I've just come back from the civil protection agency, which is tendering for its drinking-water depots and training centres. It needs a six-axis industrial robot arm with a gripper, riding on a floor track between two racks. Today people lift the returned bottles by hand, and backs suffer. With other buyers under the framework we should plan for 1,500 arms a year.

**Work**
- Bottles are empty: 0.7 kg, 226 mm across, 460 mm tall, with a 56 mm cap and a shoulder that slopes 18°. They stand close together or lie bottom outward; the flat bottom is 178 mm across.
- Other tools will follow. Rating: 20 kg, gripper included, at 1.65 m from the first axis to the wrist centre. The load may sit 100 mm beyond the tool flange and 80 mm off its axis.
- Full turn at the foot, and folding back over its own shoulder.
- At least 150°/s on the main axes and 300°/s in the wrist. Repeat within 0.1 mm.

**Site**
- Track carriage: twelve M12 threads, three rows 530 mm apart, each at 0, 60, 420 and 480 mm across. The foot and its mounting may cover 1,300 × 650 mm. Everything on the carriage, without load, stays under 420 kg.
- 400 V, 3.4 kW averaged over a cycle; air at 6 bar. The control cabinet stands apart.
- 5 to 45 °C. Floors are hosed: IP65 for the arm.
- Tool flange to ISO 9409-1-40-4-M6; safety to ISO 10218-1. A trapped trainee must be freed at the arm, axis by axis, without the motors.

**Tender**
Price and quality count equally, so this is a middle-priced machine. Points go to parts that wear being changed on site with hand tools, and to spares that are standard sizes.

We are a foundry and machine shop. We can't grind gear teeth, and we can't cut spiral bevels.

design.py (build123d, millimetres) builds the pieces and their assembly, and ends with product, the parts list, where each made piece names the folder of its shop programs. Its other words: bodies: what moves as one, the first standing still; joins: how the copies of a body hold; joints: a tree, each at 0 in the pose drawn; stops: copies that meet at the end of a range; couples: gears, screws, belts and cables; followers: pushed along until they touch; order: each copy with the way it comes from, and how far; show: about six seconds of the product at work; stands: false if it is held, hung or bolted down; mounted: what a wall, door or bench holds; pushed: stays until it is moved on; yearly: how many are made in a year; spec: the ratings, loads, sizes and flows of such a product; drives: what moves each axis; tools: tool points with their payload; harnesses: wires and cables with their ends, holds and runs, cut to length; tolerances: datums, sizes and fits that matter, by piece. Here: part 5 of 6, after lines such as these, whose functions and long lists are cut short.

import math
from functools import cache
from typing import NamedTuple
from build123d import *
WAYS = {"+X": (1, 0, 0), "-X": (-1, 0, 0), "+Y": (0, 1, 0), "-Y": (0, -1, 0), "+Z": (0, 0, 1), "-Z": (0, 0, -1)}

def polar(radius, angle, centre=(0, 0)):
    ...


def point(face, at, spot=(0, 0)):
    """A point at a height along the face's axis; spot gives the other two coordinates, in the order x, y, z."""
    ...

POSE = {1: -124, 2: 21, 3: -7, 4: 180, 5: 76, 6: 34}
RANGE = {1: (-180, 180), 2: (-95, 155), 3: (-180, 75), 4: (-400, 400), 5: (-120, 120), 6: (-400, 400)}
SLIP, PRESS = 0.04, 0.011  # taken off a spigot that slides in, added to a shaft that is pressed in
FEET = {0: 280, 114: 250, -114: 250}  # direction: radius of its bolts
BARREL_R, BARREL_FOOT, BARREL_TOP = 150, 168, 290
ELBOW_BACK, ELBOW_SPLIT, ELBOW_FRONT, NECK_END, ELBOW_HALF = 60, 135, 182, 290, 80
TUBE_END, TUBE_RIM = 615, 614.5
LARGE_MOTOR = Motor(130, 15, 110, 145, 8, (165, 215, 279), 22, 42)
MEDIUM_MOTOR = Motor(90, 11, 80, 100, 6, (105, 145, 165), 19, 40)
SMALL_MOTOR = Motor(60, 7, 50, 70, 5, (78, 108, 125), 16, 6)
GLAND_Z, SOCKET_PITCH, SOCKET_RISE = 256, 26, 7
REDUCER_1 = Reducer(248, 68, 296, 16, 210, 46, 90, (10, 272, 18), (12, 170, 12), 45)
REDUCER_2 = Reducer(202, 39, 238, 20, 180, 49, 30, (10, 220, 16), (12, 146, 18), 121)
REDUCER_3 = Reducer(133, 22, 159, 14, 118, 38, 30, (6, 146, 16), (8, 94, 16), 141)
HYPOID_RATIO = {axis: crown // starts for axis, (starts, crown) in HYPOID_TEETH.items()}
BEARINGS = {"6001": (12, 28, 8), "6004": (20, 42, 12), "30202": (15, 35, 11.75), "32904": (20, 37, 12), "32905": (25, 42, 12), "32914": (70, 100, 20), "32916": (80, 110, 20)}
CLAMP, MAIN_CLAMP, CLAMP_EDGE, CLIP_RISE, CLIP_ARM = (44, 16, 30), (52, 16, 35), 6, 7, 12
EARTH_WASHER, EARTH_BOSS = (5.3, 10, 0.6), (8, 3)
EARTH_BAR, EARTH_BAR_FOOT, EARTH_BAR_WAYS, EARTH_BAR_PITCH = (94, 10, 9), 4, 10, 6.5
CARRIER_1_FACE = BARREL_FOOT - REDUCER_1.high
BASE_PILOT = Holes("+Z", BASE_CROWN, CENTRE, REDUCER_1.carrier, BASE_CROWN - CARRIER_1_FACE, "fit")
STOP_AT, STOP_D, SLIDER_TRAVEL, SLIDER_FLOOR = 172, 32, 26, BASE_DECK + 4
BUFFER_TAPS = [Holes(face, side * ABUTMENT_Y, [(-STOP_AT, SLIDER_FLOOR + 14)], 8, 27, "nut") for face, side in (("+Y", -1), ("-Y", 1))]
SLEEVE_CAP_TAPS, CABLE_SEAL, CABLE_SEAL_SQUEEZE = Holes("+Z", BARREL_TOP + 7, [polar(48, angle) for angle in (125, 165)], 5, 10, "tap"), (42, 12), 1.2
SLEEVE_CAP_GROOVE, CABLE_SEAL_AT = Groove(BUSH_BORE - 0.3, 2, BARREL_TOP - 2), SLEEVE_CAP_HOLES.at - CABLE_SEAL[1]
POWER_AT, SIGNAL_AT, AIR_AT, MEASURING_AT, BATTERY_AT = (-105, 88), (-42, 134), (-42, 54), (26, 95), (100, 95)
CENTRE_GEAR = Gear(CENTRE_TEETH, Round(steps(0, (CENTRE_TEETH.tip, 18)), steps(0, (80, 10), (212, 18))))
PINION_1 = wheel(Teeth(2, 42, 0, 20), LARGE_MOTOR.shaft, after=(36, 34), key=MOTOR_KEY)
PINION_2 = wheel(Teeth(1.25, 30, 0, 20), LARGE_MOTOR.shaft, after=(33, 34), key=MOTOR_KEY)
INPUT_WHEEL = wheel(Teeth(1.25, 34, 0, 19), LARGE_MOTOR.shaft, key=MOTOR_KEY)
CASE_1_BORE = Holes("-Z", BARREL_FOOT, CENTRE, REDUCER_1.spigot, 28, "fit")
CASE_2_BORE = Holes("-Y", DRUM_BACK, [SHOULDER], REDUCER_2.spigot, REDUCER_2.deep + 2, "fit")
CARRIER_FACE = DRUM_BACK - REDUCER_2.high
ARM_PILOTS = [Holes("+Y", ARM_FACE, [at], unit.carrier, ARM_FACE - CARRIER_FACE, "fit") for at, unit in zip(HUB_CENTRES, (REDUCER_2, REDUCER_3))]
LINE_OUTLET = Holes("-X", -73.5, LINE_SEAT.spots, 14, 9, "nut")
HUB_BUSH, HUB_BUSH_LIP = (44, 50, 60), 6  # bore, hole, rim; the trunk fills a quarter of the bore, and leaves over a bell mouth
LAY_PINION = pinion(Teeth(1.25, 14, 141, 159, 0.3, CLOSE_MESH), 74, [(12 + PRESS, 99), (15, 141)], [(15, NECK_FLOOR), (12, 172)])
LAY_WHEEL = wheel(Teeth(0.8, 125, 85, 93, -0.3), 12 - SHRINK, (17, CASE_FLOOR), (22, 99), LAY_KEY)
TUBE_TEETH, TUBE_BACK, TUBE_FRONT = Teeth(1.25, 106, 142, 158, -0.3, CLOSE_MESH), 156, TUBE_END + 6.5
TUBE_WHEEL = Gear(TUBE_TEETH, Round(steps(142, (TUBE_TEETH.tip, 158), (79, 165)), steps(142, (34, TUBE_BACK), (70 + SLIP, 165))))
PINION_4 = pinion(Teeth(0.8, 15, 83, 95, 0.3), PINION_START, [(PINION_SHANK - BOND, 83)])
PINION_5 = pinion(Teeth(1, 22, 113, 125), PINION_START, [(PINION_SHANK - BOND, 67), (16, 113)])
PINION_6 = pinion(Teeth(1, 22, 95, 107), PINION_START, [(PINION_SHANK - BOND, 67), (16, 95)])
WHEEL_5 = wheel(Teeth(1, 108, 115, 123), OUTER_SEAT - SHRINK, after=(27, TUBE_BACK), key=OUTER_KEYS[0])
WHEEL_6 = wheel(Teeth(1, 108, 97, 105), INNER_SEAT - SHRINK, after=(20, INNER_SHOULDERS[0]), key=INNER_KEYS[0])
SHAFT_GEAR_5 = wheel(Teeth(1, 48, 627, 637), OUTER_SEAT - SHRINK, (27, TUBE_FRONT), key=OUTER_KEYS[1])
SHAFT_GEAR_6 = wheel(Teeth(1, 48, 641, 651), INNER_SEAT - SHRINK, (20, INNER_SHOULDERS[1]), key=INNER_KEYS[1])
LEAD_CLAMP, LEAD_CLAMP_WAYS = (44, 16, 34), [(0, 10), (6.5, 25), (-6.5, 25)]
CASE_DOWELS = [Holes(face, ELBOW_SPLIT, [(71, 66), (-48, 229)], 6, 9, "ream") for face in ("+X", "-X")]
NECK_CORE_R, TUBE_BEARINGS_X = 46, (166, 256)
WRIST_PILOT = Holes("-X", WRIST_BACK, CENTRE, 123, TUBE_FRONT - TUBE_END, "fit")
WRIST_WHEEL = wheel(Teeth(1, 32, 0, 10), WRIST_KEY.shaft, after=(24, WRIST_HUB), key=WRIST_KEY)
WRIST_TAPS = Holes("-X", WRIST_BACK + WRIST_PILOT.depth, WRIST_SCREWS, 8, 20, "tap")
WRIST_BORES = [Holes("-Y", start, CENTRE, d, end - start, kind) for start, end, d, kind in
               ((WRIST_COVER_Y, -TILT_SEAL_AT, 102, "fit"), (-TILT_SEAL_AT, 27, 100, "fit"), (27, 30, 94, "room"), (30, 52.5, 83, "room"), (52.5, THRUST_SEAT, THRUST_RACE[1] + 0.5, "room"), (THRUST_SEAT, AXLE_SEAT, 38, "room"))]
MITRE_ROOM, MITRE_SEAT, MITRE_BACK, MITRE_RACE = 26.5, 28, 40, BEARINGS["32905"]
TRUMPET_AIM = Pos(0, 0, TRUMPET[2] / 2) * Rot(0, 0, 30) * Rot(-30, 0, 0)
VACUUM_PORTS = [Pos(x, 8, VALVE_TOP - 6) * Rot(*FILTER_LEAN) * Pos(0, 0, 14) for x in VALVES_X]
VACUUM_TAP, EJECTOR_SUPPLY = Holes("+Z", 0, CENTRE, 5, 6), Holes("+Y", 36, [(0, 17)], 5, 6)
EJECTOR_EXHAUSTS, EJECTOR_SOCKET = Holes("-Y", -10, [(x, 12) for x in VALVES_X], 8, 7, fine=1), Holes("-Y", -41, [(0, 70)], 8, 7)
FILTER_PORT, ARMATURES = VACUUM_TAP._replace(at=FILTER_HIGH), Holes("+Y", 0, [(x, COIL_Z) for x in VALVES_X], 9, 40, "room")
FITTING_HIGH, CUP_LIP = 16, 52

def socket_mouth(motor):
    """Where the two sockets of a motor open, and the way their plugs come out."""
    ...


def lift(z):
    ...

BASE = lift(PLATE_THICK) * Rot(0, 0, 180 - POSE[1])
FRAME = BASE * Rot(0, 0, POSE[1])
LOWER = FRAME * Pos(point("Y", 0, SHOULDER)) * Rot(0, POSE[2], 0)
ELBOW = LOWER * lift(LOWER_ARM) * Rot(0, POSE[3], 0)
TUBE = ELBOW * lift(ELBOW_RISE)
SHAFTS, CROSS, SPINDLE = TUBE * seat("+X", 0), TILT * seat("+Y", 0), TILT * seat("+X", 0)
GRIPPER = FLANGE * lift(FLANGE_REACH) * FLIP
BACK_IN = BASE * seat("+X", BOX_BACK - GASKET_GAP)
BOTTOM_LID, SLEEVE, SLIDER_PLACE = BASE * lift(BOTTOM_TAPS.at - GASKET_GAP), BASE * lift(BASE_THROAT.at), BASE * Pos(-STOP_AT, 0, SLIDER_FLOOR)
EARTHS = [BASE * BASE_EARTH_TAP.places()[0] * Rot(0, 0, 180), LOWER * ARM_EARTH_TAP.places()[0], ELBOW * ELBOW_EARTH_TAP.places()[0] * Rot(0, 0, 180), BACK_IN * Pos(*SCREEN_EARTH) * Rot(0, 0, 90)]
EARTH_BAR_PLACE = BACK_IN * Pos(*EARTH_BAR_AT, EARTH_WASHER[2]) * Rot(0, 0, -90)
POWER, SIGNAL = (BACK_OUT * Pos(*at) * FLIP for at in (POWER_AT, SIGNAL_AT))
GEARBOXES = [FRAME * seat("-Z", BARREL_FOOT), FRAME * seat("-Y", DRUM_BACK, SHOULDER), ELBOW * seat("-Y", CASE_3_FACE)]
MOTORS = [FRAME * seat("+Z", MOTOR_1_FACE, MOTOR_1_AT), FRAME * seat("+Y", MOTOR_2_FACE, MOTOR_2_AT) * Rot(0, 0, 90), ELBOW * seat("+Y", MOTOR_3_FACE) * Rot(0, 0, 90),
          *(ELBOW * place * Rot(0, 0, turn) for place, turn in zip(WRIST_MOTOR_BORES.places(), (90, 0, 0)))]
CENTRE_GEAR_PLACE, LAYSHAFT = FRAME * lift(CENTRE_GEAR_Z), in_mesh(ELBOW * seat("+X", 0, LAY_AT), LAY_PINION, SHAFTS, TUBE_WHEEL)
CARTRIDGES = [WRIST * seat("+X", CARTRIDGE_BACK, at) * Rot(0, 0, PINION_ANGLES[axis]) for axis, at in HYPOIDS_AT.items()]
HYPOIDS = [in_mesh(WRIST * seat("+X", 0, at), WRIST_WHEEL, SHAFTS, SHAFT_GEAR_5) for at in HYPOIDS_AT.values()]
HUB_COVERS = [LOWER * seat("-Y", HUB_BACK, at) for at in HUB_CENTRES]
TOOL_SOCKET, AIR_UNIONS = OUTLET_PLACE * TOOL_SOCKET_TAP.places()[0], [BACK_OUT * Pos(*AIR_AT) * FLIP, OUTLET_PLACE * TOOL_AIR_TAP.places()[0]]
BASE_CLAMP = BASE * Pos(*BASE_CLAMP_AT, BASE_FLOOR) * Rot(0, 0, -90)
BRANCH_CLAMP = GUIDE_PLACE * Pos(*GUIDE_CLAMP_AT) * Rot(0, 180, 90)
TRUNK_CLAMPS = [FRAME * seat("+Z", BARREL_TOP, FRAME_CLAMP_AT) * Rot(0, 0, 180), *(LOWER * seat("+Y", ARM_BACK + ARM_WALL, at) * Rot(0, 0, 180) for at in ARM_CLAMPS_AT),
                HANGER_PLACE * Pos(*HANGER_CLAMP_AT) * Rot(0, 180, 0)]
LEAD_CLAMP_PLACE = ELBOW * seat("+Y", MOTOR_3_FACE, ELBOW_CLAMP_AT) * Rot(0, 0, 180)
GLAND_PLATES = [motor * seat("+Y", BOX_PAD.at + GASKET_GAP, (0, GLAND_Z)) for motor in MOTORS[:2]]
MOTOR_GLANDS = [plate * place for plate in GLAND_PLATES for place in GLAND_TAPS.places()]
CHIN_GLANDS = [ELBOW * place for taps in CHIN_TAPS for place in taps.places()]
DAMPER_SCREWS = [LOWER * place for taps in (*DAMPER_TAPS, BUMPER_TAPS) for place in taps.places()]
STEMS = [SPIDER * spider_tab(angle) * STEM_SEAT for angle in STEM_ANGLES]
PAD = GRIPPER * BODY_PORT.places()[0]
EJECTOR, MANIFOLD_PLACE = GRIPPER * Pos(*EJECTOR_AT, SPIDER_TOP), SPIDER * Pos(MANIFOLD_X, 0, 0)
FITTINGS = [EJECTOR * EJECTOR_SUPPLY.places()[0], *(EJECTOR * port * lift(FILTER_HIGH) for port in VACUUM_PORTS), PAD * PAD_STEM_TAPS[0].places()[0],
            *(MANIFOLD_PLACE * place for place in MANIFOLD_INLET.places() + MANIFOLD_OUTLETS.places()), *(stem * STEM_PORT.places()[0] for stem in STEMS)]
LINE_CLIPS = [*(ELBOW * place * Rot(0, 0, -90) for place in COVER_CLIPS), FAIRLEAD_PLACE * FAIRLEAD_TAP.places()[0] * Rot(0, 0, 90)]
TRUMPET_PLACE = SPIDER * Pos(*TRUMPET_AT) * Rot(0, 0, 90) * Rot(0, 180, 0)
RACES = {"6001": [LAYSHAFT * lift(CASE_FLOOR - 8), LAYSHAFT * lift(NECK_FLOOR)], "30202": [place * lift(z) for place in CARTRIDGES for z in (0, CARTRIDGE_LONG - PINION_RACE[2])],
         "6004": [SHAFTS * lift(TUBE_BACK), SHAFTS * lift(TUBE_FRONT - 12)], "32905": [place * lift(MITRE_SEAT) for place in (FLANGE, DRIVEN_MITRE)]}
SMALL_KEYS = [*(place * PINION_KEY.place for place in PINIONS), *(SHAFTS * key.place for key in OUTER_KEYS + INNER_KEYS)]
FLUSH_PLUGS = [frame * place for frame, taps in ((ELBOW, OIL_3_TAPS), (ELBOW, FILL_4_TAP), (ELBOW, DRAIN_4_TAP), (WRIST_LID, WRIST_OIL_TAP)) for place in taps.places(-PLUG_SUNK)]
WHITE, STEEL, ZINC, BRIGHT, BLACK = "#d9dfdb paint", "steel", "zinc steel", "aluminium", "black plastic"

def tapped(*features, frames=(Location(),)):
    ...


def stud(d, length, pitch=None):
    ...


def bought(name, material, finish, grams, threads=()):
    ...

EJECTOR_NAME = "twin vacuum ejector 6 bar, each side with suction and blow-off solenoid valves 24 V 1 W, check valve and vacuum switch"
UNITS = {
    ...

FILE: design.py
    "Line gland": bought("cable gland M14x1.5", "PA6", BLACK, 5, stud(14, 6)),
    "Trunk gland": bought("split cable gland M25x1.5 for 15 mm", "PA6", "#d9dfdb plastic", 14, stud(25, 6, 1.5)),
    "Elbow gland": bought("split cable gland M25x1.5 for 13 mm", "PA6", "#d9dfdb plastic", 14, stud(25, 6, 1.5)),
    "Signal gland": bought("split cable gland M20x1.5 for 11 mm", "PA6", "#d9dfdb plastic", 9, stud(20, 6, 1.5)),
    "Lead clamp": bought("stacked cable clamp for three leads", "PA6", BLACK, 20),
    "Lead bush": bought("bell-mouthed press-in guide bush for a 38 mm hole", "PA6", BLACK, 8),
    "Lead holder": bought("ball-jointed cable clamp for 9 mm", "PA6", BLACK, 26),
    "Lead trumpet": bought("press-in bend trumpet for a 9 mm cable, 13 mm spigot", "PA6", BLACK, 8),
    "Line clip": bought("P-clip for 9 mm", "PA6", BLACK, 2),
    "Needle bearing": bought("drawn-cup needle bearing HK1010", STEEL, STEEL, 4),
    "Thrust washer": bought("thrust washer 10x20x1", "phosphor bronze", "brass", 2),
    "Gear key": bought("parallel key DIN 6885 A 3x3x10", STEEL, STEEL, 0.6),
    "Lay key": bought("parallel key DIN 6885 A 4x4x14", STEEL, STEEL, 2),
    "Wrist gear key": bought("parallel key DIN 6885 A 5x5x14", STEEL, STEEL, 3),
    "Cup nipple": bought("bellows suction cup 52 mm with M8 nipple", BRIGHT, BRIGHT, 14, stud(8, 9)),
    "Suction cup": bought("bellows suction cup 52 mm with M8 nipple", "silicone", "#1f8fc8 rubber", 12),
    "Pad plate": bought("flat suction pad 150 mm with M12 nipple", BRIGHT, "dark grey paint", 290, stud(12, 13)),
    "Suction pad": bought("flat suction pad 150 mm with M12 nipple", "rubber NBR", "black rubber", 170),
    "Ejector": bought(EJECTOR_NAME, BRIGHT, BRIGHT, 300, tapped(EJECTOR_SUPPLY, EJECTOR_EXHAUSTS) + tapped(VACUUM_TAP, frames=VACUUM_PORTS)),
    "Ejector solenoids": bought(EJECTOR_NAME, "PA6", BLACK, 140),
    "Silencer": bought("pneumatic silencer M8x1", "PA6", BLACK, 5, stud(8, 6, 1)),
    "Vacuum filter": bought("in-line vacuum filter M5", "PA6", "#1c2c88 plastic", 7, stud(5, 4) + tapped(FILTER_PORT)),
    "Air fitting": bought("push-in fitting M5", "brass", BLACK, 4, stud(5, 4)),  # the first takes a 6 mm hose and the others 4 mm; all are drawn alike
    "Bottle": {**bought("water bottle, empty", "PC", "#9cc8f0 plastic", 650), "prop": True},
    "Bottle cap": {**bought("water bottle, empty", "HDPE", "#1c62c4 plastic", 10), "prop": True},
}

# ---------------------------------------------------------------- bodies, joins and the order of assembly
# Keys, dowels, lip seals and those standing rings of bearings that are not shrunk in get their grip from their own tolerances: they are drawn size on size and listed as pressed
# The film of flange sealant under the neck housing and round the wrist's screws, and the oil itself, are left out
BODIES, JOINS = {"base": []}, [["Ejector solenoids-1", "Ejector-1", "press"]]  # the coils come screwed to the ejector
JOINS += [["Cable sleeve-1", "Sleeve flange-1", "glue"], ["Mitre gear-1", "Tool flange-1", "glue"]]  # retaining compound
LEAD_GLANDS = ["Trunk gland-1", "Signal gland-1", "Elbow gland-1"]


def way(place, face="+Z"):
    return (place * Pos(WAYS[face])).position - place.position


def some(name, last, first=1):
    return [f"{name}-{k}" for k in range(first, last + 1)]


def put(body, names, direction=None, travel=60, pressed=None):
    """A step of the order. It notes the body of each copy, and what each is pressed into."""
    names = [names] if isinstance(names, str) else names
    each = lambda value: value if isinstance(value, list) else [value] * len(names)
    for name, home, host in zip(names, each(body), each(pressed)):
        BODIES.setdefault(home, []).append(name)
        JOINS.extend([[name, host, "press"]] if host else [])
    return {"put": names, **({"from": direction, "travel": travel} if direction else {})}


def put_round(body, names, *path):
    """A step that takes several straight moves, given from the place outward."""
    return {**put(body, names), "path": list(path)}


def group(name, direction, travel, *parts):
    return [{"group": name, "steps": list(parts)}, {"put": [f"@{name}"], "from": direction, "travel": travel}]


def group_round(name, path, *parts):
    return [{"group": name, "steps": list(parts)}, {"put": [f"@{name}"], "path": path}]


def bearing(name, number, inner, outer, direction, travel=60):
    """inner, outer: the body and the seat of each ring."""
    return put([inner[0], outer[0]], [f"{name} inner-{number}", f"{name} outer-{number}"], direction, travel, [inner[1], outer[1]])


def reducer_steps(axis, case, carrier, inlet, *extra):
    out, unit = way(GEARBOXES[axis - 1]), (REDUCER_1, REDUCER_2, REDUCER_3)[axis - 1]
    parts = put([case, carrier, inlet], [f"Reducer {axis} {part}-1" for part in ("case", "carrier", "input")])
    return [*group(f"reducer {axis}", out, 200, parts, put(case, f"Reducer {axis} O-ring-1", -out, 110), *extra), put(case, some(f"Case {axis} screw", unit.case_screws[2]), out)]


def end_steps(k, body, direction):
    return [put(body, f"Gear end {part}-{k}", direction, 30) for part in ("washer", "screw")]


def plug_step(k, body):
    return put(body, f"Flush oil plug-{k}", way(FLUSH_PLUGS[k - 1]), 20)


def motor_steps(axis, name, k, body):
    out, rotor = way(MOTORS[axis - 1]), f"rotor {axis}"
    parts = [put([body, body, body, rotor], [f"{name} {part}-{k}" for part in ("stator", "brake", "resolver", "rotor")]), put(body, f"{name} O-ring-{k}", -out)]
    pinion, shaft = f"Axis {axis} pinion-1", f"{name} rotor-{k}"
    if axis < 3:
        parts += [put(rotor, pinion, -out, 60, shaft), *end_steps(axis, rotor, -out)]
    elif axis > 3:
        parts += group(f"keyed pinion {axis}", -out, 60, put(rotor, pinion), key_step(k, rotor, pinion))
        JOINS.append([pinion, shaft, "glue"])
    return [*group(f"motor {axis}", out, 200, *parts), put(body, some(f"{name} screw", 4 * k, 4 * k - 3), out, 300)]


def clamp_steps(k, body, travel=40):
    return [put(body, f"Trunk clamp-{k}", way(TRUNK_CLAMPS[k - 1]), travel), put(body, some("Trunk clamp screw", 2 * k, 2 * k - 1), way(TRUNK_CLAMPS[k - 1]), travel)]


def clip_steps(k, body):
    return [put(body, f"{name}-{k}", way(LINE_CLIPS[k - 1]), 20) for name in ("Line clip", "Line clip screw")]


def key_step(k, body, shaft):
    return put(body, f"Gear key-{k}", way(SMALL_KEYS[k - 1], "+X"), 10, shaft)


def fitting_step(k):
    return put("flange", f"Air fitting-{k}", way(FITTINGS[k - 1]), 20)


def board_steps(lid, board, first, inward):
    return [put("base", lid), put("base", some("Standoff", first + 3, first), -inward, 20, lid), put("base", board, inward), put("base", some("Board screw", first + 3, first), inward)]


def cartridge_steps(k):
    body, shaft, sleeve = f"pinion {k + 4}", f"Hypoid {k + 4} pinion-1", f"Pinion cartridge-{k}"
    return [*group(f"cartridge {k}", -AHEAD, 170, put("forearm", sleeve),
                   bearing("Pinion bearing", 2 * k - 1, (body, shaft), ("forearm", sleeve), -AHEAD), bearing("Pinion bearing", 2 * k, (body, shaft), ("forearm", sleeve), AHEAD),
                   put(body, f"Pinion head shim-{k}", AHEAD), put(body, shaft, AHEAD, 130), put(body, f"Pinion shim-{k}", -AHEAD),
                   put(body, f"Wrist gear key-{k}", way(HYPOIDS[k - 1], "+X"), 10, shaft), put(body, f"Wrist gear-{k}", -AHEAD, 40, shaft), *end_steps(k + 3, body, -AHEAD)),
            put("forearm", some("Cartridge screw", 2 * k, 2 * k - 1), -AHEAD)]


def damper_steps(k, name):
    return [put("lower arm", names, way(DAMPER_SCREWS[2 * k - 1]), 30) for names in (name, some("Damper bush", 2 * k, 2 * k - 1), some("Damper screw", 2 * k, 2 * k - 1))]


def earth_steps(k, body, travel):
    return [put(body, f"Earth {part}-{k}", way(EARTHS[k - 1]), travel) for part in ("washer", "screw")]


def hub_steps(k, cover):
    side, screws = way(HUB_COVERS[k - 1], "+X"), some("Hub cover screw", 6 * k, 6 * k - 5)
    return [put("lower arm", f"{cover}-1", side, 120), put("lower arm", [*screws[:2], screws[5]], -LEFT), put("lower arm", f"Hub bush-{k}", -side, HUB_BUSH[2] / 2), put("lower arm", f"{cover}-2", -side, 120), put("lower arm", screws[2:5], -LEFT)]


def gland_plate_steps(k):
    out = way(GLAND_PLATES[k - 1])
    return [*group(f"gland plate {k}", out, 30, put("frame", f"Gland plate-{k}"), put("frame", [f"Motor gland-{k}", f"Resolver gland-{k}"], out)), put("frame", some("Gland plate screw", 4 * k, 4 * k - 3), out, 30)]


UP, LEFT, AHEAD, TOOL, REAR = way(BASE), way(FRAME, "+Y"), way(SHAFTS), way(SPINDLE), way(BASE, "-X")
BUTTON_STEPS = board_steps("Button plate-1", "Brake release board-1", 5, -UP)
# Clamps, clips, split bushes and split glands are drawn and put in one piece; they are closed once the harness lies in them
# The harness comes with both gland plates threaded on and then its plugs fitted, and is drawn in from the frame: down through the sleeve cap into the base, and up through the arm.
# The arm is built on a stand and then lowered onto its carriage plate; here the plate comes up from below
ORDER = [
    put("base", "Base-1"),
    *group("cable sleeve", UP, 60, put("base", "Sleeve flange-1"), put("base", "Sleeve O-ring-1", UP), put("base", "Cable sleeve-1", UP),
           put("base", "Sleeve bush-1", UP, 20, "Cable sleeve-1"), put("base", "Sleeve bush-2", -UP, 20, "Cable sleeve-1")),
    put("base", some("Sleeve screw", 3), UP, 200),
    *(put("base", f"Stop buffer-{k}", way(BASE, taps.face), 20) for k, taps in enumerate(BUFFER_TAPS, 1)), put("stop slider", "Stop slider-1", UP, 90), put("base", some("Slider screw", 2), UP, 90),
    *group("turret", UP, 220, put("frame", "Frame-1"), put("frame", "Sleeve seal-1", -UP, 130, "Frame-1"),
           *reducer_steps(1, "frame", "base", "centre gear", put("centre gear", "Centre gear-1", UP), put("centre gear", some("Centre gear screw", 6), UP)),
           put("frame", "Stop pin-1", -UP, 160), put("frame", "Stop pin screw-1", -UP, 180), *clamp_steps(1, "frame")),
    put("base", some("Carrier 1 screw", 12), -UP, 150),
    *group_round("sleeve cap", [UP * 62, LEFT * 60, way(FRAME, "-X") * 20, LEFT * 140], put("frame", "Sleeve cap-1"), put("frame", "Sleeve cap O-ring-1", -UP, 20)), put("frame", some("Sleeve cap screw", 2), UP),
    put("frame", ["Oil plug-1", *some("Level plug", 2), *some("Magnetic plug", 2), "Oil coupling-1"], LEFT),
    *reducer_steps(2, "frame", "lower arm", "input 2", put("input 2", "Axis 2 gear-1", LEFT, 40, "Reducer 2 input-1"), *end_steps(3, "input 2", LEFT)),
    *(step for k in (1, 2) for step in (*motor_steps(k, "Large motor", k, "frame"), put("frame", f"Gland gasket-{k}", way(GLAND_PLATES[k - 1]), 20))),
    put("lower arm", "Carrier O-ring-1", -LEFT),
    *group("lower arm", -LEFT, 100, put("lower arm", "Lower arm-1"),
           *(step for k, name in enumerate([*some("Shoulder damper", 2), *some("Elbow damper", 2), "Arm bumper-1"], 1) for step in damper_steps(k, name)), put("lower arm", "Line gland-1", way(LOWER, "-X")),
           *clamp_steps(2, "lower arm", 110), *clamp_steps(3, "lower arm", 110)),
    put("lower arm", some("Carrier 2 screw", 18), -LEFT, 130),
    *group("upper arm", LEFT, 100, put("elbow", "Elbow housing-1"), put("elbow", ["Neck dowel-1", "Neck diamond pin-1"], AHEAD, 30, "Elbow housing-1"), *(plug_step(k, "elbow") for k in (1, 2, 3)),

           *group("layshaft", AHEAD, 80, put("layshaft", "Lay pinion-1"), put("layshaft", "Lay key-1", way(LAYSHAFT, "+X"), 10, "Lay pinion-1"), put("layshaft", "Lay gear-1", -AHEAD, 40, "Lay pinion-1"),
                  bearing("Lay bearing", 1, ("layshaft", "Lay pinion-1"), ("elbow", "Elbow housing-1"), -AHEAD)),
           *group("neck", AHEAD, 100, put("elbow", "Neck housing-1"), *group("eccentric cup", -AHEAD, 80, put("elbow", "Eccentric cup-1"), put("elbow", "Eccentric cup O-ring-1", AHEAD, 40)),
                  bearing("Lay bearing", 2, ("layshaft", "Lay pinion-1"), ("elbow", "Eccentric cup-1"), -AHEAD),
                  bearing("Front tube bearing", 1, ("forearm", "Forearm tube-1"), ("elbow", "Neck housing-1"), AHEAD), put("elbow", "Tube seal-1", AHEAD, 30, "Neck housing-1"),
                  *group("tube", AHEAD, 190, put("forearm", "Forearm tube-1"), put("forearm", "Seal ring-1", -AHEAD, 150, "Forearm tube-1"),
                         put("forearm", "Outer shaft seal-1", -AHEAD, 30, "Forearm tube-1"), put("forearm", "Outer shaft seal-2", AHEAD, 30, "Forearm tube-1"),
                         *group("outer shaft", -AHEAD, 540, put("shaft 5", "Outer shaft-1"),
                                *(put("shaft 5", f"{name}-{k}", out, 20, "Outer shaft-1") for name in ("Inner shaft seal", "Needle bearing") for k, out in ((1, -AHEAD), (2, AHEAD))),
                                bearing("Shaft bearing", 1, ("shaft 5", "Outer shaft-1"), ("forearm", "Forearm tube-1"), -AHEAD), key_step(4, "shaft 5", "Outer shaft-1")),
                         bearing("Shaft bearing", 2, ("shaft 5", "Outer shaft-1"), ("forearm", "Forearm tube-1"), AHEAD)),
                  bearing("Rear tube bearing", 1, ("forearm", "Forearm tube-1"), ("elbow", "Neck housing-1"), -AHEAD, 80),
                  put("forearm", "Tube shim-1", -AHEAD), put("forearm", "Tube gear-1", -AHEAD), put("forearm", some("Tube gear screw", 8), -AHEAD),
                  put("shaft 5", "Axis 5 gear-1", -AHEAD, 60, "Outer shaft-1"), key_step(5, "shaft 5", "Outer shaft-1"), put("shaft 5", "Outer shaft gear-1", AHEAD, 30, "Outer shaft-1"),
                  *group("inner shaft", -AHEAD, 560, put("shaft 6", "Inner shaft-1"), key_step(6, "shaft 6", "Inner shaft-1"), put("shaft 6", "Axis 6 gear-1", -AHEAD, 30, "Inner shaft-1"), put("shaft 6", "Thrust washer-1", AHEAD, 550)),
                  put("shaft 6", "Thrust washer-2", AHEAD), key_step(7, "shaft 6", "Inner shaft-1"), put("shaft 6", "Inner shaft gear-1", AHEAD, 30, "Inner shaft-1")),
           put("elbow", some("Neck screw", 6), AHEAD), plug_step(4, "elbow"),
           *(put_round("elbow", f"Eccentric cup {part}-1", AHEAD * 18, way(ELBOW, "-Z") * 80) for part in ("washer", "nut")), put("forearm", "Wrist O-ring-1", AHEAD),
           *group("wrist", AHEAD, 60, put("forearm", "Wrist housing-1"), put("forearm", "Tilt seal-1", -LEFT, 100, "Wrist housing-1"), put("forearm", "Axle thrust washer-1", -LEFT, 130),
                  *group("tilt body", -LEFT, 140, put("tilt", "Tilt body-1"),
                         bearing("Flange bearing", 1, ("flange", "Tool flange-1"), ("tilt", "Tilt body-1"), TOOL), put("tilt", "Flange seal-1", TOOL, 30, "Tilt body-1"),
                         bearing("Flange bearing", 2, ("flange", "Mitre gear-1"), ("tilt", "Tilt body-1"), -TOOL), put("tilt", "Flange seal-2", -TOOL, 30, "Tilt body-1"),
                         bearing("Tilt bearing", 1, ("forearm", "Wrist cover-1"), ("tilt", "Tilt body-1"), -LEFT),
                         *group_round("driven mitre", [TOOL * 14, LEFT * 70], put("flange", "Mitre gear-1"), put("flange", "Mitre shim-2", -TOOL)),
                         *group("tilt cap", LEFT, 50, put("tilt", "Tilt cap-1"), bearing("Mitre bearing", 1, ("tilt axle", "Tilt axle-1"), ("tilt", "Tilt cap-1"), LEFT),
                                put("tilt axle", "Mitre shim-1", -LEFT), put("tilt axle", "Tilt axle-1", -LEFT)),
                         put("tilt", some("Tilt cap screw", 4), LEFT), put("tilt axle", "Axle shim-1", LEFT), put("tilt axle", "Hypoid 6 wheel-1", LEFT, 40, "Tilt axle-1"),
                         put("tilt axle", "Axle thrust bearing-1", LEFT)),
                  put("tilt axle", "Wheel shim-1", LEFT), bearing("Axle bearing", 1, ("tilt axle", "Hypoid 6 wheel-1"), ("forearm", "Wrist housing-1"), LEFT),
                  *end_steps(6, "tilt axle", LEFT), put("forearm", "Axle end cap-1", LEFT, 20, "Wrist housing-1"),
                  put("forearm", "Outer tilt seal-1", -LEFT, 60, "Wrist housing-1"), put("tilt", "Hypoid 5 wheel-1", -LEFT), put("tilt", some("Hypoid wheel screw", 8), -LEFT),
                  *group("wrist cover", -LEFT, 60, put("forearm", "Wrist cover-1"), put("forearm", ["Wrist cover O-ring-1", "Tilt shim-1"], LEFT)),
                  put("forearm", some("Wrist cover screw", 8), -LEFT), plug_step(5, "forearm"),
                  *group("flange shaft", TOOL, 120, put("flange", "Tool flange-1"), put("flange", "Flange shim-1", -TOOL)),
                  put("flange", "Shaft end plate-1", -TOOL), put("flange", "Shaft end screw-1", -TOOL), *cartridge_steps(1), *cartridge_steps(2)),
           *(put_round("forearm", some("Wrist screw", last, last - 2), -AHEAD * 40, way(TUBE, face) * 200) for last, face in ((3, "+Z"), (6, "-Z"))),
           *reducer_steps(3, "elbow", "lower arm", "rotor 3"), put("lower arm", "Carrier O-ring-2", -LEFT), *motor_steps(3, "Elbow motor", 1, "elbow"),
           *(step for k in (1, 2, 3) for step in motor_steps(k + 3, "Wrist motor", k, "elbow")), put("elbow", "Lead clamp-1", LEFT, 40), put("elbow", some("Lead clamp screw", 2), LEFT, 50),
           put("elbow", "Socket bracket-1", -LEFT), put("elbow", some("Socket bracket screw", 2), -LEFT), put("elbow", "Tool socket-1", AHEAD), put("elbow", "Air bulkhead-2", AHEAD),
           *group("elbow bracket", way(ELBOW, "-Z"), 100, put("elbow", "Elbow bracket-1"), *clamp_steps(4, "elbow")), put("elbow", some("Elbow bracket screw", 2), way(ELBOW, "-Z")),
           *group("lead bracket", way(ELBOW, "-Z"), 170, put("elbow", "Lead bracket-1"), put("elbow", "Lead bush-1", way(ELBOW), 20, "Lead bracket-1"), *clip_steps(3, "elbow")),
           put("elbow", some("Lead bracket screw", 2), way(ELBOW, "-Z"))),
    put("lower arm", some("Carrier 3 screw", 16), -LEFT, 130),
    *hub_steps(1, "Shoulder hub cover"), *hub_steps(2, "Elbow hub cover"), put("elbow", LEAD_GLANDS, AHEAD), put("frame", "Cable seal-1", UP, 20, "Sleeve cap-1"),
    *group("frame bracket", LEFT, 90, put("frame", "Frame bracket-1"), put("frame", "Branch clamp-1", -LEFT), put("frame", some("Branch clamp screw", 2), -LEFT), put("frame", some("Blanking cap", 2), LEFT)),
    put("frame", some("Frame bracket screw", 2), LEFT),
    *gland_plate_steps(1), *gland_plate_steps(2),
    put("base", "Base clamp-1", UP, 200), put("base", some("Base clamp screw", 2), UP, 200), *earth_steps(1, "base", 200), *earth_steps(2, "lower arm", 110), *earth_steps(3, "elbow", 140),
    *(put("base", f"{name} gasket-1", direction) for name, direction in (("Connector", REAR), ("Button", UP), ("Bottom", -UP))),
    *group("connector plate", REAR, 60, *board_steps("Connector plate-1", "Measurement board-1", 1, -REAR), put("base", ["Power socket-1", "Signal socket-1", "Air bulkhead-1"], REAR),
           put("base", some("Power socket screw", 4) + some("Signal socket screw", 4), REAR), put("base", "Battery-1", -REAR), put("base", some("Battery screw", 2), -REAR), *earth_steps(4, "base", 30),
           *(put("base", names, -REAR, 30) for names in (some("Earth washer", 6, 5), "Earth bar-1", some("Earth bar screw", 2)))),
    put("base", some("Connector plate screw", 6), REAR), put("base", "Plug guard-1", REAR, 150), put("base", some("Plug guard screw", 2), REAR, 150),
    *group("button plate", UP, 40, *BUTTON_STEPS[:2], put("base", "Button boot-1", UP), put("base", "Button guard-1", UP), put("base", some("Guard screw", 2), -UP), *BUTTON_STEPS[2:]), put("base", some("Button plate screw", 4), UP),
    put("base", "Bottom cover-1", -UP), put("base", some("Bottom cover screw", 8), -UP), put("base", "Drain plug-1", -UP),
    *(put("frame", names, way(MOTORS[k - 1])) for k in (1, 2) for names in (f"Motor cover gasket-{k}", f"Motor cover-{k}", some("Motor cover screw", 4 * k, 4 * k - 3))),
    put("elbow", "Rear cover-1", -AHEAD, 180), *(put_round("elbow", f"Rear cover screw-{k}", -AHEAD * 30, way(ELBOW, face) * 200) for k, face in enumerate(("+Y", "-Y", "-Z", "+Z"), 1)), *clip_steps(1, "elbow"), *clip_steps(2, "elbow"),
    *group("carriage", -UP, 40, put("base", "Carriage plate-1"), put("base", ["Foot dowel-1", "Foot diamond pin-1"], UP, 30, "Carriage plate-1")),
    *(put_round("base", some(name, 2 * k, 2 * k - 1), UP * 65, way(BASE * Rot(0, 0, angle), "+X") * 400) for k, angle in enumerate(FEET, 1) for name in ("Foot washer", "Foot bolt")),
    put("base", "Power plug-1", REAR, 120), put("base", some("Power plug screw", 2), REAR, 120),
    *group("gripper", TOOL, 40, put("flange", "Gripper body-1"), put("flange", "Tool dowel-1", -TOOL, 20, "Gripper body-1"), put("flange", "Centring ring-1", -TOOL),
           put_round("flange", "Pad stem-1", -way(PAD) * 130, way(GRIPPER, "+Y") * 100), put("flange", some("Pad stem screw", 4), -way(PAD), 30), fitting_step(4), put("flange", ["Pad plate-1", "Suction pad-1"], way(PAD)),
           *group("spider", TOOL, 140, put("flange", "Gripper spider-1"),
                  *group("manifold", TOOL, 40, put("flange", "Vacuum manifold-1"), put("flange", "Manifold plug-1", way(GRIPPER, "+Y")), *map(fitting_step, range(5, 10))), put("flange", some("Manifold screw", 2), TOOL),
                  put("flange", "Lead holder-1", TOOL, 60), put("flange", some("Lead holder screw", 2), TOOL, 50), put("flange", "Lead trumpet-1", way(TRUMPET_PLACE * TRUMPET_AIM, "+Y"), 20, "Lead holder-1"),
                  *(step for k, stem in enumerate(STEMS, 1) for step in (put("flange", f"Cup stem-{k}", way(stem)), put("flange", f"Stem screw-{k}", -way(stem)), fitting_step(k + 9), put("flange", [f"Cup nipple-{k}", f"Suction cup-{k}"], way(stem), 20)))),
           put("flange", some("Spider screw", 4), TOOL, 30),
           *group("ejector", way(EJECTOR, "-Y"), 100, put("flange", ["Ejector-1", "Ejector solenoids-1"]), put("flange", some("Silencer", 2), way(EJECTOR, "-Y")), fitting_step(1)),
           put("flange", some("Ejector screw", 2), -TOOL),
           *(step for k, port in enumerate(VACUUM_PORTS, 1) for step in (put("flange", f"Vacuum filter-{k}", way(EJECTOR * port), 10), fitting_step(k + 1)))),
    put("flange", some("Tool screw", 4), TOOL, 140),
    put("flange", ["Bottle-1", "Bottle cap-1"], TOOL, 100),
]


# ---------------------------------------------------------------- motion
def hinge(name, parent, body, place, face="+Z", axis=None):
    limits = {"range": [end - POSE[axis] for end in RANGE[axis]]} if axis else {}
    return {"name": name, "type": "hinge", "on": parent, "moves": body, "at": place.position, "axis": way(place, face), **limits}


def spur(follows, drive, follower, driver, sizes, mate):
    return {"follows": follows, "drive": drive, "ratio": -mate.teeth.count / sizes.teeth.count, "between": [follower, driver]}


def geared(follows, drive, ratio, follower, driver):
    return {"follows": follows, "drive": drive, "ratio": ratio, "between": [follower, driver], "unit": True}


# The ranges are the bare arm's. The controller narrows axis 5 for the gripper, and axis 2 over the carriage plate and the connector box
# The tilt body runs between the tilt bearing on the wrist cover and the mitre bearing on the axle.
# Their shim is picked 0.08 over size: fork and cover spring by that, and half of it is left when the wrist is 40 K warmer.
JOINTS = [
    hinge("axis 1", "base", "frame", GEARBOXES[0], "-Z", 1), hinge("axis 2", "frame", "lower arm", GEARBOXES[1], "-Z", 2), hinge("axis 3", "lower arm", "elbow", GEARBOXES[2], "-Z", 3),
    hinge("axis 4", "elbow", "forearm", SHAFTS * lift(TUBE_BEARINGS_X[1]), axis=4), hinge("axis 5", "forearm", "tilt", CROSS, axis=5), hinge("axis 6", "tilt", "flange", SPINDLE, axis=6),
    hinge("centre gear", "frame", "centre gear", GEARBOXES[0], "-Z"), hinge("rotor 1", "frame", "rotor 1", MOTORS[0]),
    hinge("input 2", "frame", "input 2", GEARBOXES[1], "-Z"), hinge("rotor 2", "frame", "rotor 2", MOTORS[1]), hinge("rotor 3", "elbow", "rotor 3", MOTORS[2]),
    hinge("layshaft", "elbow", "layshaft", RACES["6001"][0]), *(hinge(f"rotor {axis}", "elbow", f"rotor {axis}", MOTORS[axis - 1], "-Z") for axis in (4, 5, 6)),
    *(hinge(f"shaft {axis}", "forearm", f"shaft {axis}", RACES["6004"][0]) for axis in (5, 6)), *(hinge(f"pinion {axis}", "forearm", f"pinion {axis}", place) for axis, place in zip((5, 6), CARTRIDGES)),
    hinge("tilt axle", "tilt", "tilt axle", CROSS * lift(MITRE_SEAT)),
    {"name": "stop slider", "type": "slide", "on": "base", "moves": "stop slider", "at": SLIDER_PLACE.position, "axis": way(BASE, "+Y"), "range": [-SLIDER_TRAVEL, SLIDER_TRAVEL]},
]
# The wrist is a differential: rotor 5 also turns with axis 4, and rotor 6 with axes 4 and 5. Each couple gives its own axis's share only
COUPLES = [
    geared("centre gear", "axis 1", REDUCER_1.ratio, "Reducer 1 input-1", "Reducer 1 carrier-1"), spur("rotor 1", "centre gear", "Axis 1 pinion-1", "Centre gear-1", PINION_1, CENTRE_GEAR),
    geared("input 2", "axis 2", REDUCER_2.ratio, "Reducer 2 input-1", "Reducer 2 carrier-1"), spur("rotor 2", "input 2", "Axis 2 pinion-1", "Axis 2 gear-1", PINION_2, INPUT_WHEEL),
    geared("rotor 3", "axis 3", -REDUCER_3.ratio, "Reducer 3 input-1", "Reducer 3 carrier-1"),
    spur("layshaft", "axis 4", "Lay pinion-1", "Tube gear-1", LAY_PINION, TUBE_WHEEL), spur("rotor 4", "layshaft", "Axis 4 pinion-1", "Lay gear-1", PINION_4, LAY_WHEEL),
    geared("pinion 5", "axis 5", HYPOID_RATIO[5], "Hypoid 5 pinion-1", "Hypoid 5 wheel-1"),
    spur("shaft 5", "pinion 5", "Outer shaft gear-1", "Wrist gear-1", SHAFT_GEAR_5, WRIST_WHEEL), spur("rotor 5", "shaft 5", "Axis 5 pinion-1", "Axis 5 gear-1", PINION_5, WHEEL_5),
    {"follows": "tilt axle", "drive": "axis 6", "ratio": 1, "between": ["Tilt axle-1", "Mitre gear-1"]},
    geared("pinion 6", "tilt axle", HYPOID_RATIO[6], "Hypoid 6 pinion-1", "Hypoid 6 wheel-1"),
    spur("shaft 6", "pinion 6", "Inner shaft gear-1", "Wrist gear-2", SHAFT_GEAR_6, WRIST_WHEEL), spur("rotor 6", "shaft 6", "Axis 6 pinion-1", "Axis 6 gear-1", PINION_6, WHEEL_6),
]
# Motor 6 turns with axis 4 as well as with axis 5
DRIVES = [{"joint": f"axis {axis}", "by": [f"{motor} stator-{k}", f"{motor} rotor-{k}"], "rated": rated, "peak": peak, "speed": speed, "brake": True, **({"with": f"axis {axis - 1}"} if axis > 4 else {})}
          for axis, (motor, k, rated, peak, speed) in enumerate([("Large motor", 1, 1100, 2800, 175), ("Large motor", 2, 1250, 3200, 175), ("Elbow motor", 1, 410, 1000, 175),
                                                                 ("Wrist motor", 1, 65, 160, 360), ("Wrist motor", 2, 60, 150, 360), ("Wrist motor", 3, 25, 60, 500)], 1)]
SHOW = [{"move": {"axis 2": -16, "axis 3": 0, "axis 5": 16}, "seconds": 1},
        {"move": {"axis 1": 185, "axis 2": -30, "axis 3": 25, "axis 4": -90, "axis 5": -76, "axis 6": 90}, "seconds": 2},
        {"move": {"axis 2": -4, "axis 3": 8, "axis 4": -180, "axis 5": -58, "axis 6": 180}, "seconds": 1.2},
        {"move": {"axis 1": 0, "axis 2": -16, "axis 3": 0, "axis 4": 0, "axis 5": 16, "axis 6": 0}, "seconds": 2},
        {"move": {"axis 2": 0, "axis 5": 0}, "seconds": 0.8}]

# ---------------------------------------------------------------- wiring
# The controller's cabinet holds the six servo drives, the fuses, the contactors and the stop circuit; its cables end at the base's sockets.
#   400 V three-phase from drives 1 to 6: power socket, harness "Arm", motors 1 to 6; 6 A on axes 1 and 2, 2.5 A on axis 3, 1 A on each wrist axis.
#   24 V 3 A for the brakes: power socket, J1 of the brake release board; from its J2 a pair to each brake. Without current every brake is on.
#   24 V 0.2 A and the RS-422 link: signal socket, J1 of the measurement board; from its J3 to J8 three screened pairs to each resolver.
#   The screens are earthed at one end, through the board and a screw of their own in the connector plate.
#   Earth: from the power socket's leading contact to the earth bar on the connector plate; from there a core to each motor,
#   and a wire of its own to a screw with a toothed washer on bare metal in base, lower arm and elbow housing.
#   3.6 V from the battery to J2 of the measurement board: without 24 V it excites the resolvers in short bursts and goes on counting their turns.
#   24 V 0.2 A, four outputs (suction and blow-off, for cups and pad), two inputs (vacuum reached) and air at 6 bar: power socket and air bulkhead, tool line, socket and union on the elbow, gripper lead, ejector.
#   Each motor has one sheathed torsion cable for phases, earth and brake, and every wire beside them is insulated for 600 V.
#   In each motor plug two empty ways part the phases from the brake's pins.
# Axis 1 winds and unwinds a greased spiral of loose cables in the base; the harness is laid without twist with each axis in the middle of its range.
MOTOR_AMPS = {1: 6, 2: 6, 3: 2.5, 4: 1, 5: 1, 6: 1}
BRAKE_AMPS = {1: 0.8, 2: 0.8, 3: 0.5, 4: 0.3, 5: 0.3, 6: 0.3}
BRAKE_FEED, LINK_NETS = ["+24VB", "GND", "RELEASE"], ["+24V", "GND", "TXP", "TXN", "RXP", "RXN"]
CORE_COLOURS, PHASES = ("white", "brown", "green", "yellow", "grey", "pink", "blue", "red"), {"U": "brown", "V": "black", "W": "grey"}
TOOL_NETS = ["CUPS_ON", "+24VT", "CUPS_BLOW", "PAD_ON", "PAD_BLOW", "CUPS_HELD", "0VT", "PAD_HELD"]
TOOL_HOSE = {"kind": "black PU hose 6x4", "d": 6}


def resolver_nets(axis):
    return ["EXC", "GND", *(f"{wave}{side}{axis}" for wave in ("SIN", "COS") for side in "PN"), "SCREEN"]


def led(place, *points):
    return [(place * Pos(at)).position for at in points]


def end(copy, by, place, face="+Z"):
    return {"on": copy, "by": by, "at": place.position, "out": way(place, face), "row": way(place, "+X")}


def hold(copy, place, face="+Z"):
    return {"by": copy, "at": place.position, "along": way(place, face)}


def sleeved(colour, *via):
    return {"via": list(via), "cover": f"{colour} sleeve"}


def motor_ends(axis):
    motor = LARGE_MOTOR if axis < 3 else MEDIUM_MOTOR if axis == 3 else SMALL_MOTOR
    copy = f"Large motor resolver-{axis}" if axis < 3 else "Elbow motor brake-1" if axis == 3 else f"Wrist motor stator-{axis - 3}"
    mouth, face = socket_mouth(motor)
    return {f"{name} {axis}": {**end(copy, "Mini-Fit 2x4" if axis < 3 or name == "motor" else "Micro-Fit 2x4", MOTORS[axis - 1] * Pos(side * SOCKET_PITCH / 2, *mouth), face), "keyed": "coded housing and label", "fitted_in_place": axis < 3}
            for name, side in (("motor", 1), ("resolver", -1))}


def motor_cores(axis):
    """Net, its terminal in the base, its pin at the motor, size, colour and amps of each core."""
    size = "1 mm2" if axis < 3 else "0.75 mm2"
    phases = [(f"{phase}{axis}", f"power.{4 * axis - 3 + k}", pin, size, colour, MOTOR_AMPS[axis]) for k, (pin, (phase, colour)) in enumerate(zip("125", PHASES.items()))]
    brake = [(net, f"brakes.{2 * axis - 1 + k}", pin, "0.25 mm2", colour, BRAKE_AMPS[axis]) for k, (net, pin, colour) in enumerate(((f"BRAKE{axis}", "4", "red"), ("GND", "8", "blue")))]
    return [*phases, ("PE", f"bar.{axis}", "6", size, "green-yellow", 0), *brake]


def motor_wires(axis):
    return [[net, terminal, f"jackets.{axis}{pin}", f"{size} PTFE 600 V {colour}", amps] for net, terminal, pin, size, colour, amps in motor_cores(axis)]


def motor_cable(axis):
    kind, d = ("4x1", 7.6) if axis < 3 else ("4x0.75", 7)
    return {"kind": f"{kind} + 2x0.25 PUR robot cable 600 V", "d": d, "from": "jackets", "to": f"motor {axis}",
            "cores": [[net, f"{axis}{pin}", pin, f"{colour} {size}", amps] for net, _, pin, size, colour, amps in motor_cores(axis)]}


def earth_end(k):
    return {**end(f"Earth screw-{k}", "ring M5", EARTHS[k - 1] * lift(EARTH_WASHER[2]), "+X"), "row": way(EARTHS[k - 1])}


def fitting_end(k):
    return end(f"Air fitting-{k}", "fitting", FITTINGS[k - 1] * lift(FITTING_HIGH))


def clip_holds(*numbers):
    return {f"clip {k}": hold(f"Line clip-{k}", LINE_CLIPS[k - 1] * Pos(CLIP_ARM, 0, CLIP_RISE), "+Y") for k in numbers}


def vacuum_tube(first, second, length, *points):
    return {"name": f"Vacuum tube {first} to {second}", "ends": {"a": fitting_end(first), "b": fitting_end(second)}, "runs": [["a", length, *led(GRIPPER, *points), "b"]],
            "cables": [{"kind": "blue PU hose 4x2.5", "d": 4, "from": "a", "to": "b"}]}


POWER_PINS = {**{str(k + 1): (POWER * Pos(7 * (k % 4) - 10.5, 7 * (k // 4) - 31.5, -16)).position for k in range(40)}, "PE": (POWER * Pos(0, -46, -16)).position}
BASE_LOOP = [(*polar(radius, angle), z) for radius, angle, z in ((172, 215, 36), (172, 270, 35), (172, 330, 35), (168, 30, 35), (158, 90, 35), (132, 150, 35), (100, 210, 36), (55, 260, 48))]
ARM_HARNESS = {
    "name": "Arm", "after": "Carrier 3 screw-1",
    "ends": {"power": {**end("Power socket-1", "spring", POWER * lift(-16), "-Z"), "pins": POWER_PINS},
             "bar": {**end("Earth bar-1", "ferrule", EARTH_BAR_PLACE * lift(EARTH_BAR[2])), "pitch": EARTH_BAR_PITCH}, **{f"earth {k}": earth_end(k) for k in (1, 2, 3)},
             "jackets": {"by": "strip", "at": led(BASE_CLAMP, (0, -41, 36))[0], "along": way(BASE_CLAMP * Rot(-60, 0, 0), "+Y")},
             **{f"air {k}": end(f"Air bulkhead-{k}", "fitting", union * lift(-20), "-Z") for k, union in enumerate(AIR_UNIONS, 1)},
             "feed": {"board": "Brake release board-1", "ref": "J1"}, "brakes": {"board": "Brake release board-1", "ref": "J2"},
             **{f"input {axis}": {"board": "Measurement board-1", "ref": f"J{axis + 2}", "keyed": "label and length"} for axis in RANGE},
             **{name: plug for axis in RANGE for name, plug in motor_ends(axis).items()},
             "tool": {**end("Tool socket-1", "solder", TOOL_SOCKET * lift(-20), "-Z"), "pitch": 1}},
    "holds": {"fork": {"at": led(LOWER, (0, -168, 350))[0], "along": way(LOWER), "body": "lower arm"}, "fan": {"at": led(BASE_CLAMP, (0, -47, 57))[0], "along": UP},
              "base": hold("Base clamp-1", BASE_CLAMP * lift(MAIN_CLAMP[2] / 2), "+Y"), "cap": hold("Cable seal-1", FRAME * lift(CABLE_SEAL_AT + CABLE_SEAL[1] / 2)), "branch": hold("Branch clamp-1", BRANCH_CLAMP * lift(CLAMP[2] / 2), "+Y"),
              **{f"clamp {k}": hold(f"Trunk clamp-{k}", place * lift(CLAMP[2] / 2), "+Y") for k, place in enumerate(TRUNK_CLAMPS, 1)},
              **{f"gland {k}": hold(copy, place * lift(4)) for k, (copy, place) in enumerate(zip(LEAD_GLANDS, CHIN_GLANDS), 1)},
              **{f"way {k}": hold("Lead clamp-1", LEAD_CLAMP_PLACE * Pos(x, 0, z), "+Y") for k, (x, z) in enumerate(LEAD_CLAMP_WAYS, 1)},
              **{f"entry {k}": hold(f"{'Motor' if k % 2 else 'Resolver'} gland-{(k + 1) // 2}", place * lift(6)) for k, place in enumerate(MOTOR_GLANDS, 1)},
              **clip_holds(1, 2),
              "outlet": hold("Line gland-1", LOWER * LINE_OUTLET.places(5)[0])},
    "runs": [["jackets", 48, "base"], ["fan", 22, "jackets"], ["power", 110, "fan"], ["bar", 100, "fan"], ["fan", 90, "earth 1"], ["power", 160, "feed"], sleeved("white", "brakes", 120, "fan"), ["air 1", 195, "base"],
             *([f"input {axis}", length, "base"] for axis, length in enumerate((205, 200, 190, 195, 205, 215), 1)),
             ["base", 1600, *led(BASE, *BASE_LOOP, (0, 0, 120)), "cap"],
             sleeved("white", "cap", 170, *led(FRAME, (4, 22, 352), (-18, 62, 355)), "branch"),
             sleeved("white", "branch", 330, *led(FRAME, (-120, 100, 368), (-115, 130, 450), (-140, 138, 530)), "entry 1"),
             sleeved("white", "branch", 350, *led(FRAME, (-128, 98, 362), (-125, 135, 450), (-165, 141, 530)), "entry 2"),
             sleeved("white", "branch", 335, *led(FRAME, (-112, 105, 375), (-50, 190, 400), (-22, 270, 420)), "entry 3"),
             sleeved("white", "branch", 345, *led(FRAME, (-112, 100, 388), (-50, 190, 425), (-22, 270, 447)), "entry 4"),
             *([f"entry {k}", 89, plug] for k, plug in enumerate(("motor 1", "resolver 1", "motor 2", "resolver 2"), 1)),
             sleeved("white", "cap", 165, *led(FRAME, (22, -12, 345), (52, -48, 316)), "clamp 1"),
             sleeved("white", "clamp 1", 825, *led(FRAME, (58, -220, 304), (104, -315, 375)), *led(LOWER, (0, -235, 0), (0, -200, 0), (0, -155, 60), (0, -165, 250)), "fork", 87, "clamp 2", 38, "clamp 3"),
             sleeved("white", "clamp 3", 800, *led(LOWER, (0, -148, 640), (0, -200, 700), (0, -235, 700)), *led(ELBOW, (95, -315, 30), (195, -200, 62), (206, -95, 58)), "clamp 4"),
             ["clamp 3", 120, *led(LOWER, (25, -172, 505), (42, -175, 475)), "earth 2"],
             sleeved("grey", "clamp 4", 115, *led(ELBOW, (188, -44, -38)), "gland 1", 248, *led(ELBOW, (60, -10, -56), (-30, -14, -62)), "way 1"),
             sleeved("grey", "clamp 4", 140, *led(ELBOW, (190, -34, -60)), "gland 2", 262, *led(ELBOW, (60, -2, -72), (-35, 2, -70)), "way 2"),
             sleeved("grey", "clamp 4", 135, *led(ELBOW, (186, -16, -48)), "gland 3", 235, *led(ELBOW, (60, 5, -52), (-35, 2, -56)), "way 3"),
             ["way 3", 245, *led(ELBOW, (-62, -14, 90), (0, -45, 118)), "earth 3"],
             ["way 3", 145, *led(ELBOW, (-66, 16, 35), (-62, 46, 0)), "motor 3"], ["way 3", 160, *led(ELBOW, (-78, 14, 50), (-78, 45, 35)), "resolver 3"],
             *(sleeved("white", f"way {k + 1}", lengths[k], *led(ELBOW, *points), f"{name} {axis}") for k, name in enumerate(("motor", "resolver")) for axis, lengths, points in
               ((4, (130, 145), [(-64, -8, 66)]), (5, (195, 200), [(-80, -20, 100)]), (6, (240, 235), [(-100, 5, 90), (-80, 30, 134)]))),
             sleeved("black", "fork", 170, *led(LOWER, (-20, -140, 420)), "outlet"),
             sleeved("black", "outlet", 650, *led(ELBOW, (-290, -115, -130), (-300, -85, 60)), "clip 1"),
             sleeved("black", "clip 1", 138, "clip 2", 107, "tool"), ["clip 2", 105, "air 2"]],
    "wires": [*(wire for axis in RANGE for wire in motor_wires(axis)), ["PE", "power.PE", f"bar.{EARTH_BAR_WAYS}", "2.5 mm2 PTFE 600 V green-yellow"],
              *(["PE", f"bar.{6 + k}", f"earth {k}.1", "2.5 mm2 PTFE 600 V green-yellow"] for k in (1, 2, 3)),
              *([net, f"power.{28 + k}", f"feed.{k}", f"AWG20 PTFE 600 V {colour}", 3] for k, (net, colour) in enumerate(zip(BRAKE_FEED, ("red", "blue", "orange")), 1)),
              *([net, f"power.{32 + k}", f"tool.{k}", f"AWG26 PTFE 600 V {colour}", 0.2] for k, (net, colour) in enumerate(zip(TOOL_NETS, CORE_COLOURS), 1))],
    "cables": [*map(motor_cable, RANGE),
               *({"kind": "3x2x0.14 twisted-pair screened robot cable 600 V", "d": 5, "from": f"input {axis}", "to": f"resolver {axis}",
                  "cores": [[net, str(pin), str(pin), colour, 0.05] for pin, (net, colour) in enumerate(zip(resolver_nets(axis), (*CORE_COLOURS[:6], "screen")), 1)]} for axis in RANGE),
               {**TOOL_HOSE, "from": "air 1", "to": "air 2"}],
}
# The gripper's lead hangs from the bush to the trumpet. As the wrist turns it winds round forearm and stems, and draws its reserve loop through the bush.
# It wears first, and is changed by its two plugs, two push-in ends, the clip and the holder. The M8 plug is wired after threading.
LEAD_RESERVE = [(325, -122, 180), (345, -185, 168), (300, -250, 158), (210, -255, 148), (155, -195, 138), (170, -125, 118), (212, -86, 80), (258, -62, 35)]
LEAD_SAG = [(305, -58, -10), (363, -60, -44), (437, -66, -75), (521, -75, -90)]
LEAD_TURN = [(-130, 170, -70), (-165, 85, -80), (-125, 26, -108)]
GRIPPER_LEAD = {
    "name": "Gripper lead", "after": "Tool screw-1",
    "ends": {"plug": end("Tool socket-1", "M12 8", TOOL_SOCKET * lift(14)), "union": end("Air bulkhead-2", "fitting", AIR_UNIONS[1] * lift(18)),
             "ejector": fitting_end(1), "valves": {**end("Ejector solenoids-1", "M8 8", EJECTOR * EJECTOR_SOCKET.places()[0]), "exit": way(EJECTOR, "-Z"), "fitted_in_place": True}},
    "holds": {**clip_holds(3), "trumpet": hold("Lead holder-1", TRUMPET_PLACE * TRUMPET_AIM, "+Y")},
    "runs": [sleeved("black", "plug", 90, "clip 3"), ["union", 126, "clip 3"], sleeved("black", "clip 3", 1460, *led(ELBOW, *LEAD_RESERVE, *LEAD_SAG), *led(GRIPPER, *LEAD_TURN), "trumpet"),
             ["trumpet", 280, *led(GRIPPER, (-45, -14, -154), (-15, 20, -150), (-5, 75, -132), (0, 86, -104), (0, 40, -93)), "ejector"],
             sleeved("black", "trumpet", 255, *led(GRIPPER, (-40, -30, -152), (-10, -90, -142), (0, -130, -116)), "valves")],
    "wires": [[net, f"plug.{k}", f"valves.{k}", f"AWG26 PTFE 600 V {colour}", 0.2] for k, (net, colour) in enumerate(zip(TOOL_NETS, CORE_COLOURS), 1)],
    "cables": [{**TOOL_HOSE, "from": "union", "to": "ejector"}],
}
HARNESSES = [
    ARM_HARNESS, GRIPPER_LEAD,
    {"name": "Link", "after": "@connector plate", "ends": {"socket": {**end("Signal socket-1", "solder", SIGNAL * lift(-14), "-Z"), "pitch": 2.5}, "board": {"board": "Measurement board-1", "ref": "J1"}, "earth": earth_end(4)},
     "runs": [{"via": ["socket", 145, "board"], "cover": "twisted"}, ["board", 120, "earth"]],
     "wires": [*([net, f"socket.{k}", f"board.{k}", f"AWG24 {colour}", 0.2] for k, (net, colour) in enumerate(zip(LINK_NETS, CORE_COLOURS), 1)), ["SCREEN", "board.7", "earth.1", "AWG22 black"]]},
    {"name": "Battery lead", "after": "@connector plate", "ends": {"cell": end("Battery-1", "lead", BACK_IN * Pos(*BATTERY_AT, 36)), "board": {"board": "Measurement board-1", "ref": "J2"}},
     "runs": [{"via": ["cell", 130, "board"], "cover": "twisted"}], "wires": [["VBAT", "cell.1", "board.1", "AWG24 red", 0.02], ["GND", "cell.2", "board.2", "AWG24 black", 0.02]]},
    vacuum_tube(2, 4, 245, (62, -88, 26), (60, -116, 5), (46, -95, -28), (28, -40, -48)), vacuum_tube(3, 5, 265, (40, -90, 24), (36, -120, 0), (36, -92, -40), (58, -40, -66)),
    *(vacuum_tube(outlet, outlet + 4, length) for outlet, length in enumerate((65, 160, 160, 65), 6)),
]

# ---------------------------------------------------------------- fits that are held closer than their process does by itself
def bores(*features, size="H7", **more):
    return [{"at": place.position, "d": f.d, "size": size, **more} for f in features for place in f.places(-f.depth / 2)]


def journals(face, *seats, size="js7", **more):
    return [{"at": point(face, at), "d": d, "size": size, **more} for d, at in seats]


def flats(face, *places, within):
    return [{"at": point(face, at, spot), "place": within} for at, spot in places]


def floors(bore):
    return [{"at": (place * Pos(0, bore.d / 2 - 1.5)).position, "place": STACK} for place in bore.places(-bore.depth)]


def datums(face, flat, *features):
    """The face that the piece seats on, then its register and the bore that sets its turn."""
    return [point(face, *flat), *(bore["at"] for bore in bores(*features))]


# Each bore of a gear's shaft lies in a zone of GEAR_ZONE, so two centres are within 0.05 in one casting; the closest mesh that has no adjustment jams at 0.11.
# Seats that lie far from their datums have FAR_ZONE; their meshes jam at 0.14 or more.
GEAR_ZONE, FAR_ZONE, STACK = 0.05, 0.08, 0.05
ARM_FLATS = [(CARRIER_FACE, polar(pilot.d / 2 - 3, 0, *pilot.spots)) for pilot in ARM_PILOTS]
SPLIT_FLAT, WRIST_FLAT = (ELBOW_SPLIT, (0, -23)), polar(WRIST_PILOT.d / 2 - 3, 90)
TUBE_SEATS = [(BEARINGS[name][0] + PRESS, x + 10) for name, x in zip(("32914", "32916"), TUBE_BEARINGS_X)]

DATUMS = {
    "Base": datums("Z", (CARRIER_1_FACE, (BASE_PILOT.d / 2 - 3, 0)), BASE_PILOT),
    "Frame": datums("Z", (BARREL_FOOT, (0, BARREL_R - 4)), CASE_1_BORE, CASE_2_BORE),
    "Lower arm": datums("Y", ARM_FLATS[0], *ARM_PILOTS),
    "Elbow housing": datums("X", SPLIT_FLAT, CASE_DOWELS[0]),
    "Neck housing": datums("X", SPLIT_FLAT, CASE_DOWELS[1]),
    "Forearm tube": [point("X", TUBE_FRONT, WRIST_FLAT), point("X", TUBE_END + 1, ((WRIST_PILOT.d - SLIP) / 2, 0))],
    "Wrist housing": datums("X", (WRIST_TAPS.at, WRIST_FLAT), WRIST_PILOT, WRIST_BORES[0]._replace(depth=10)),
}
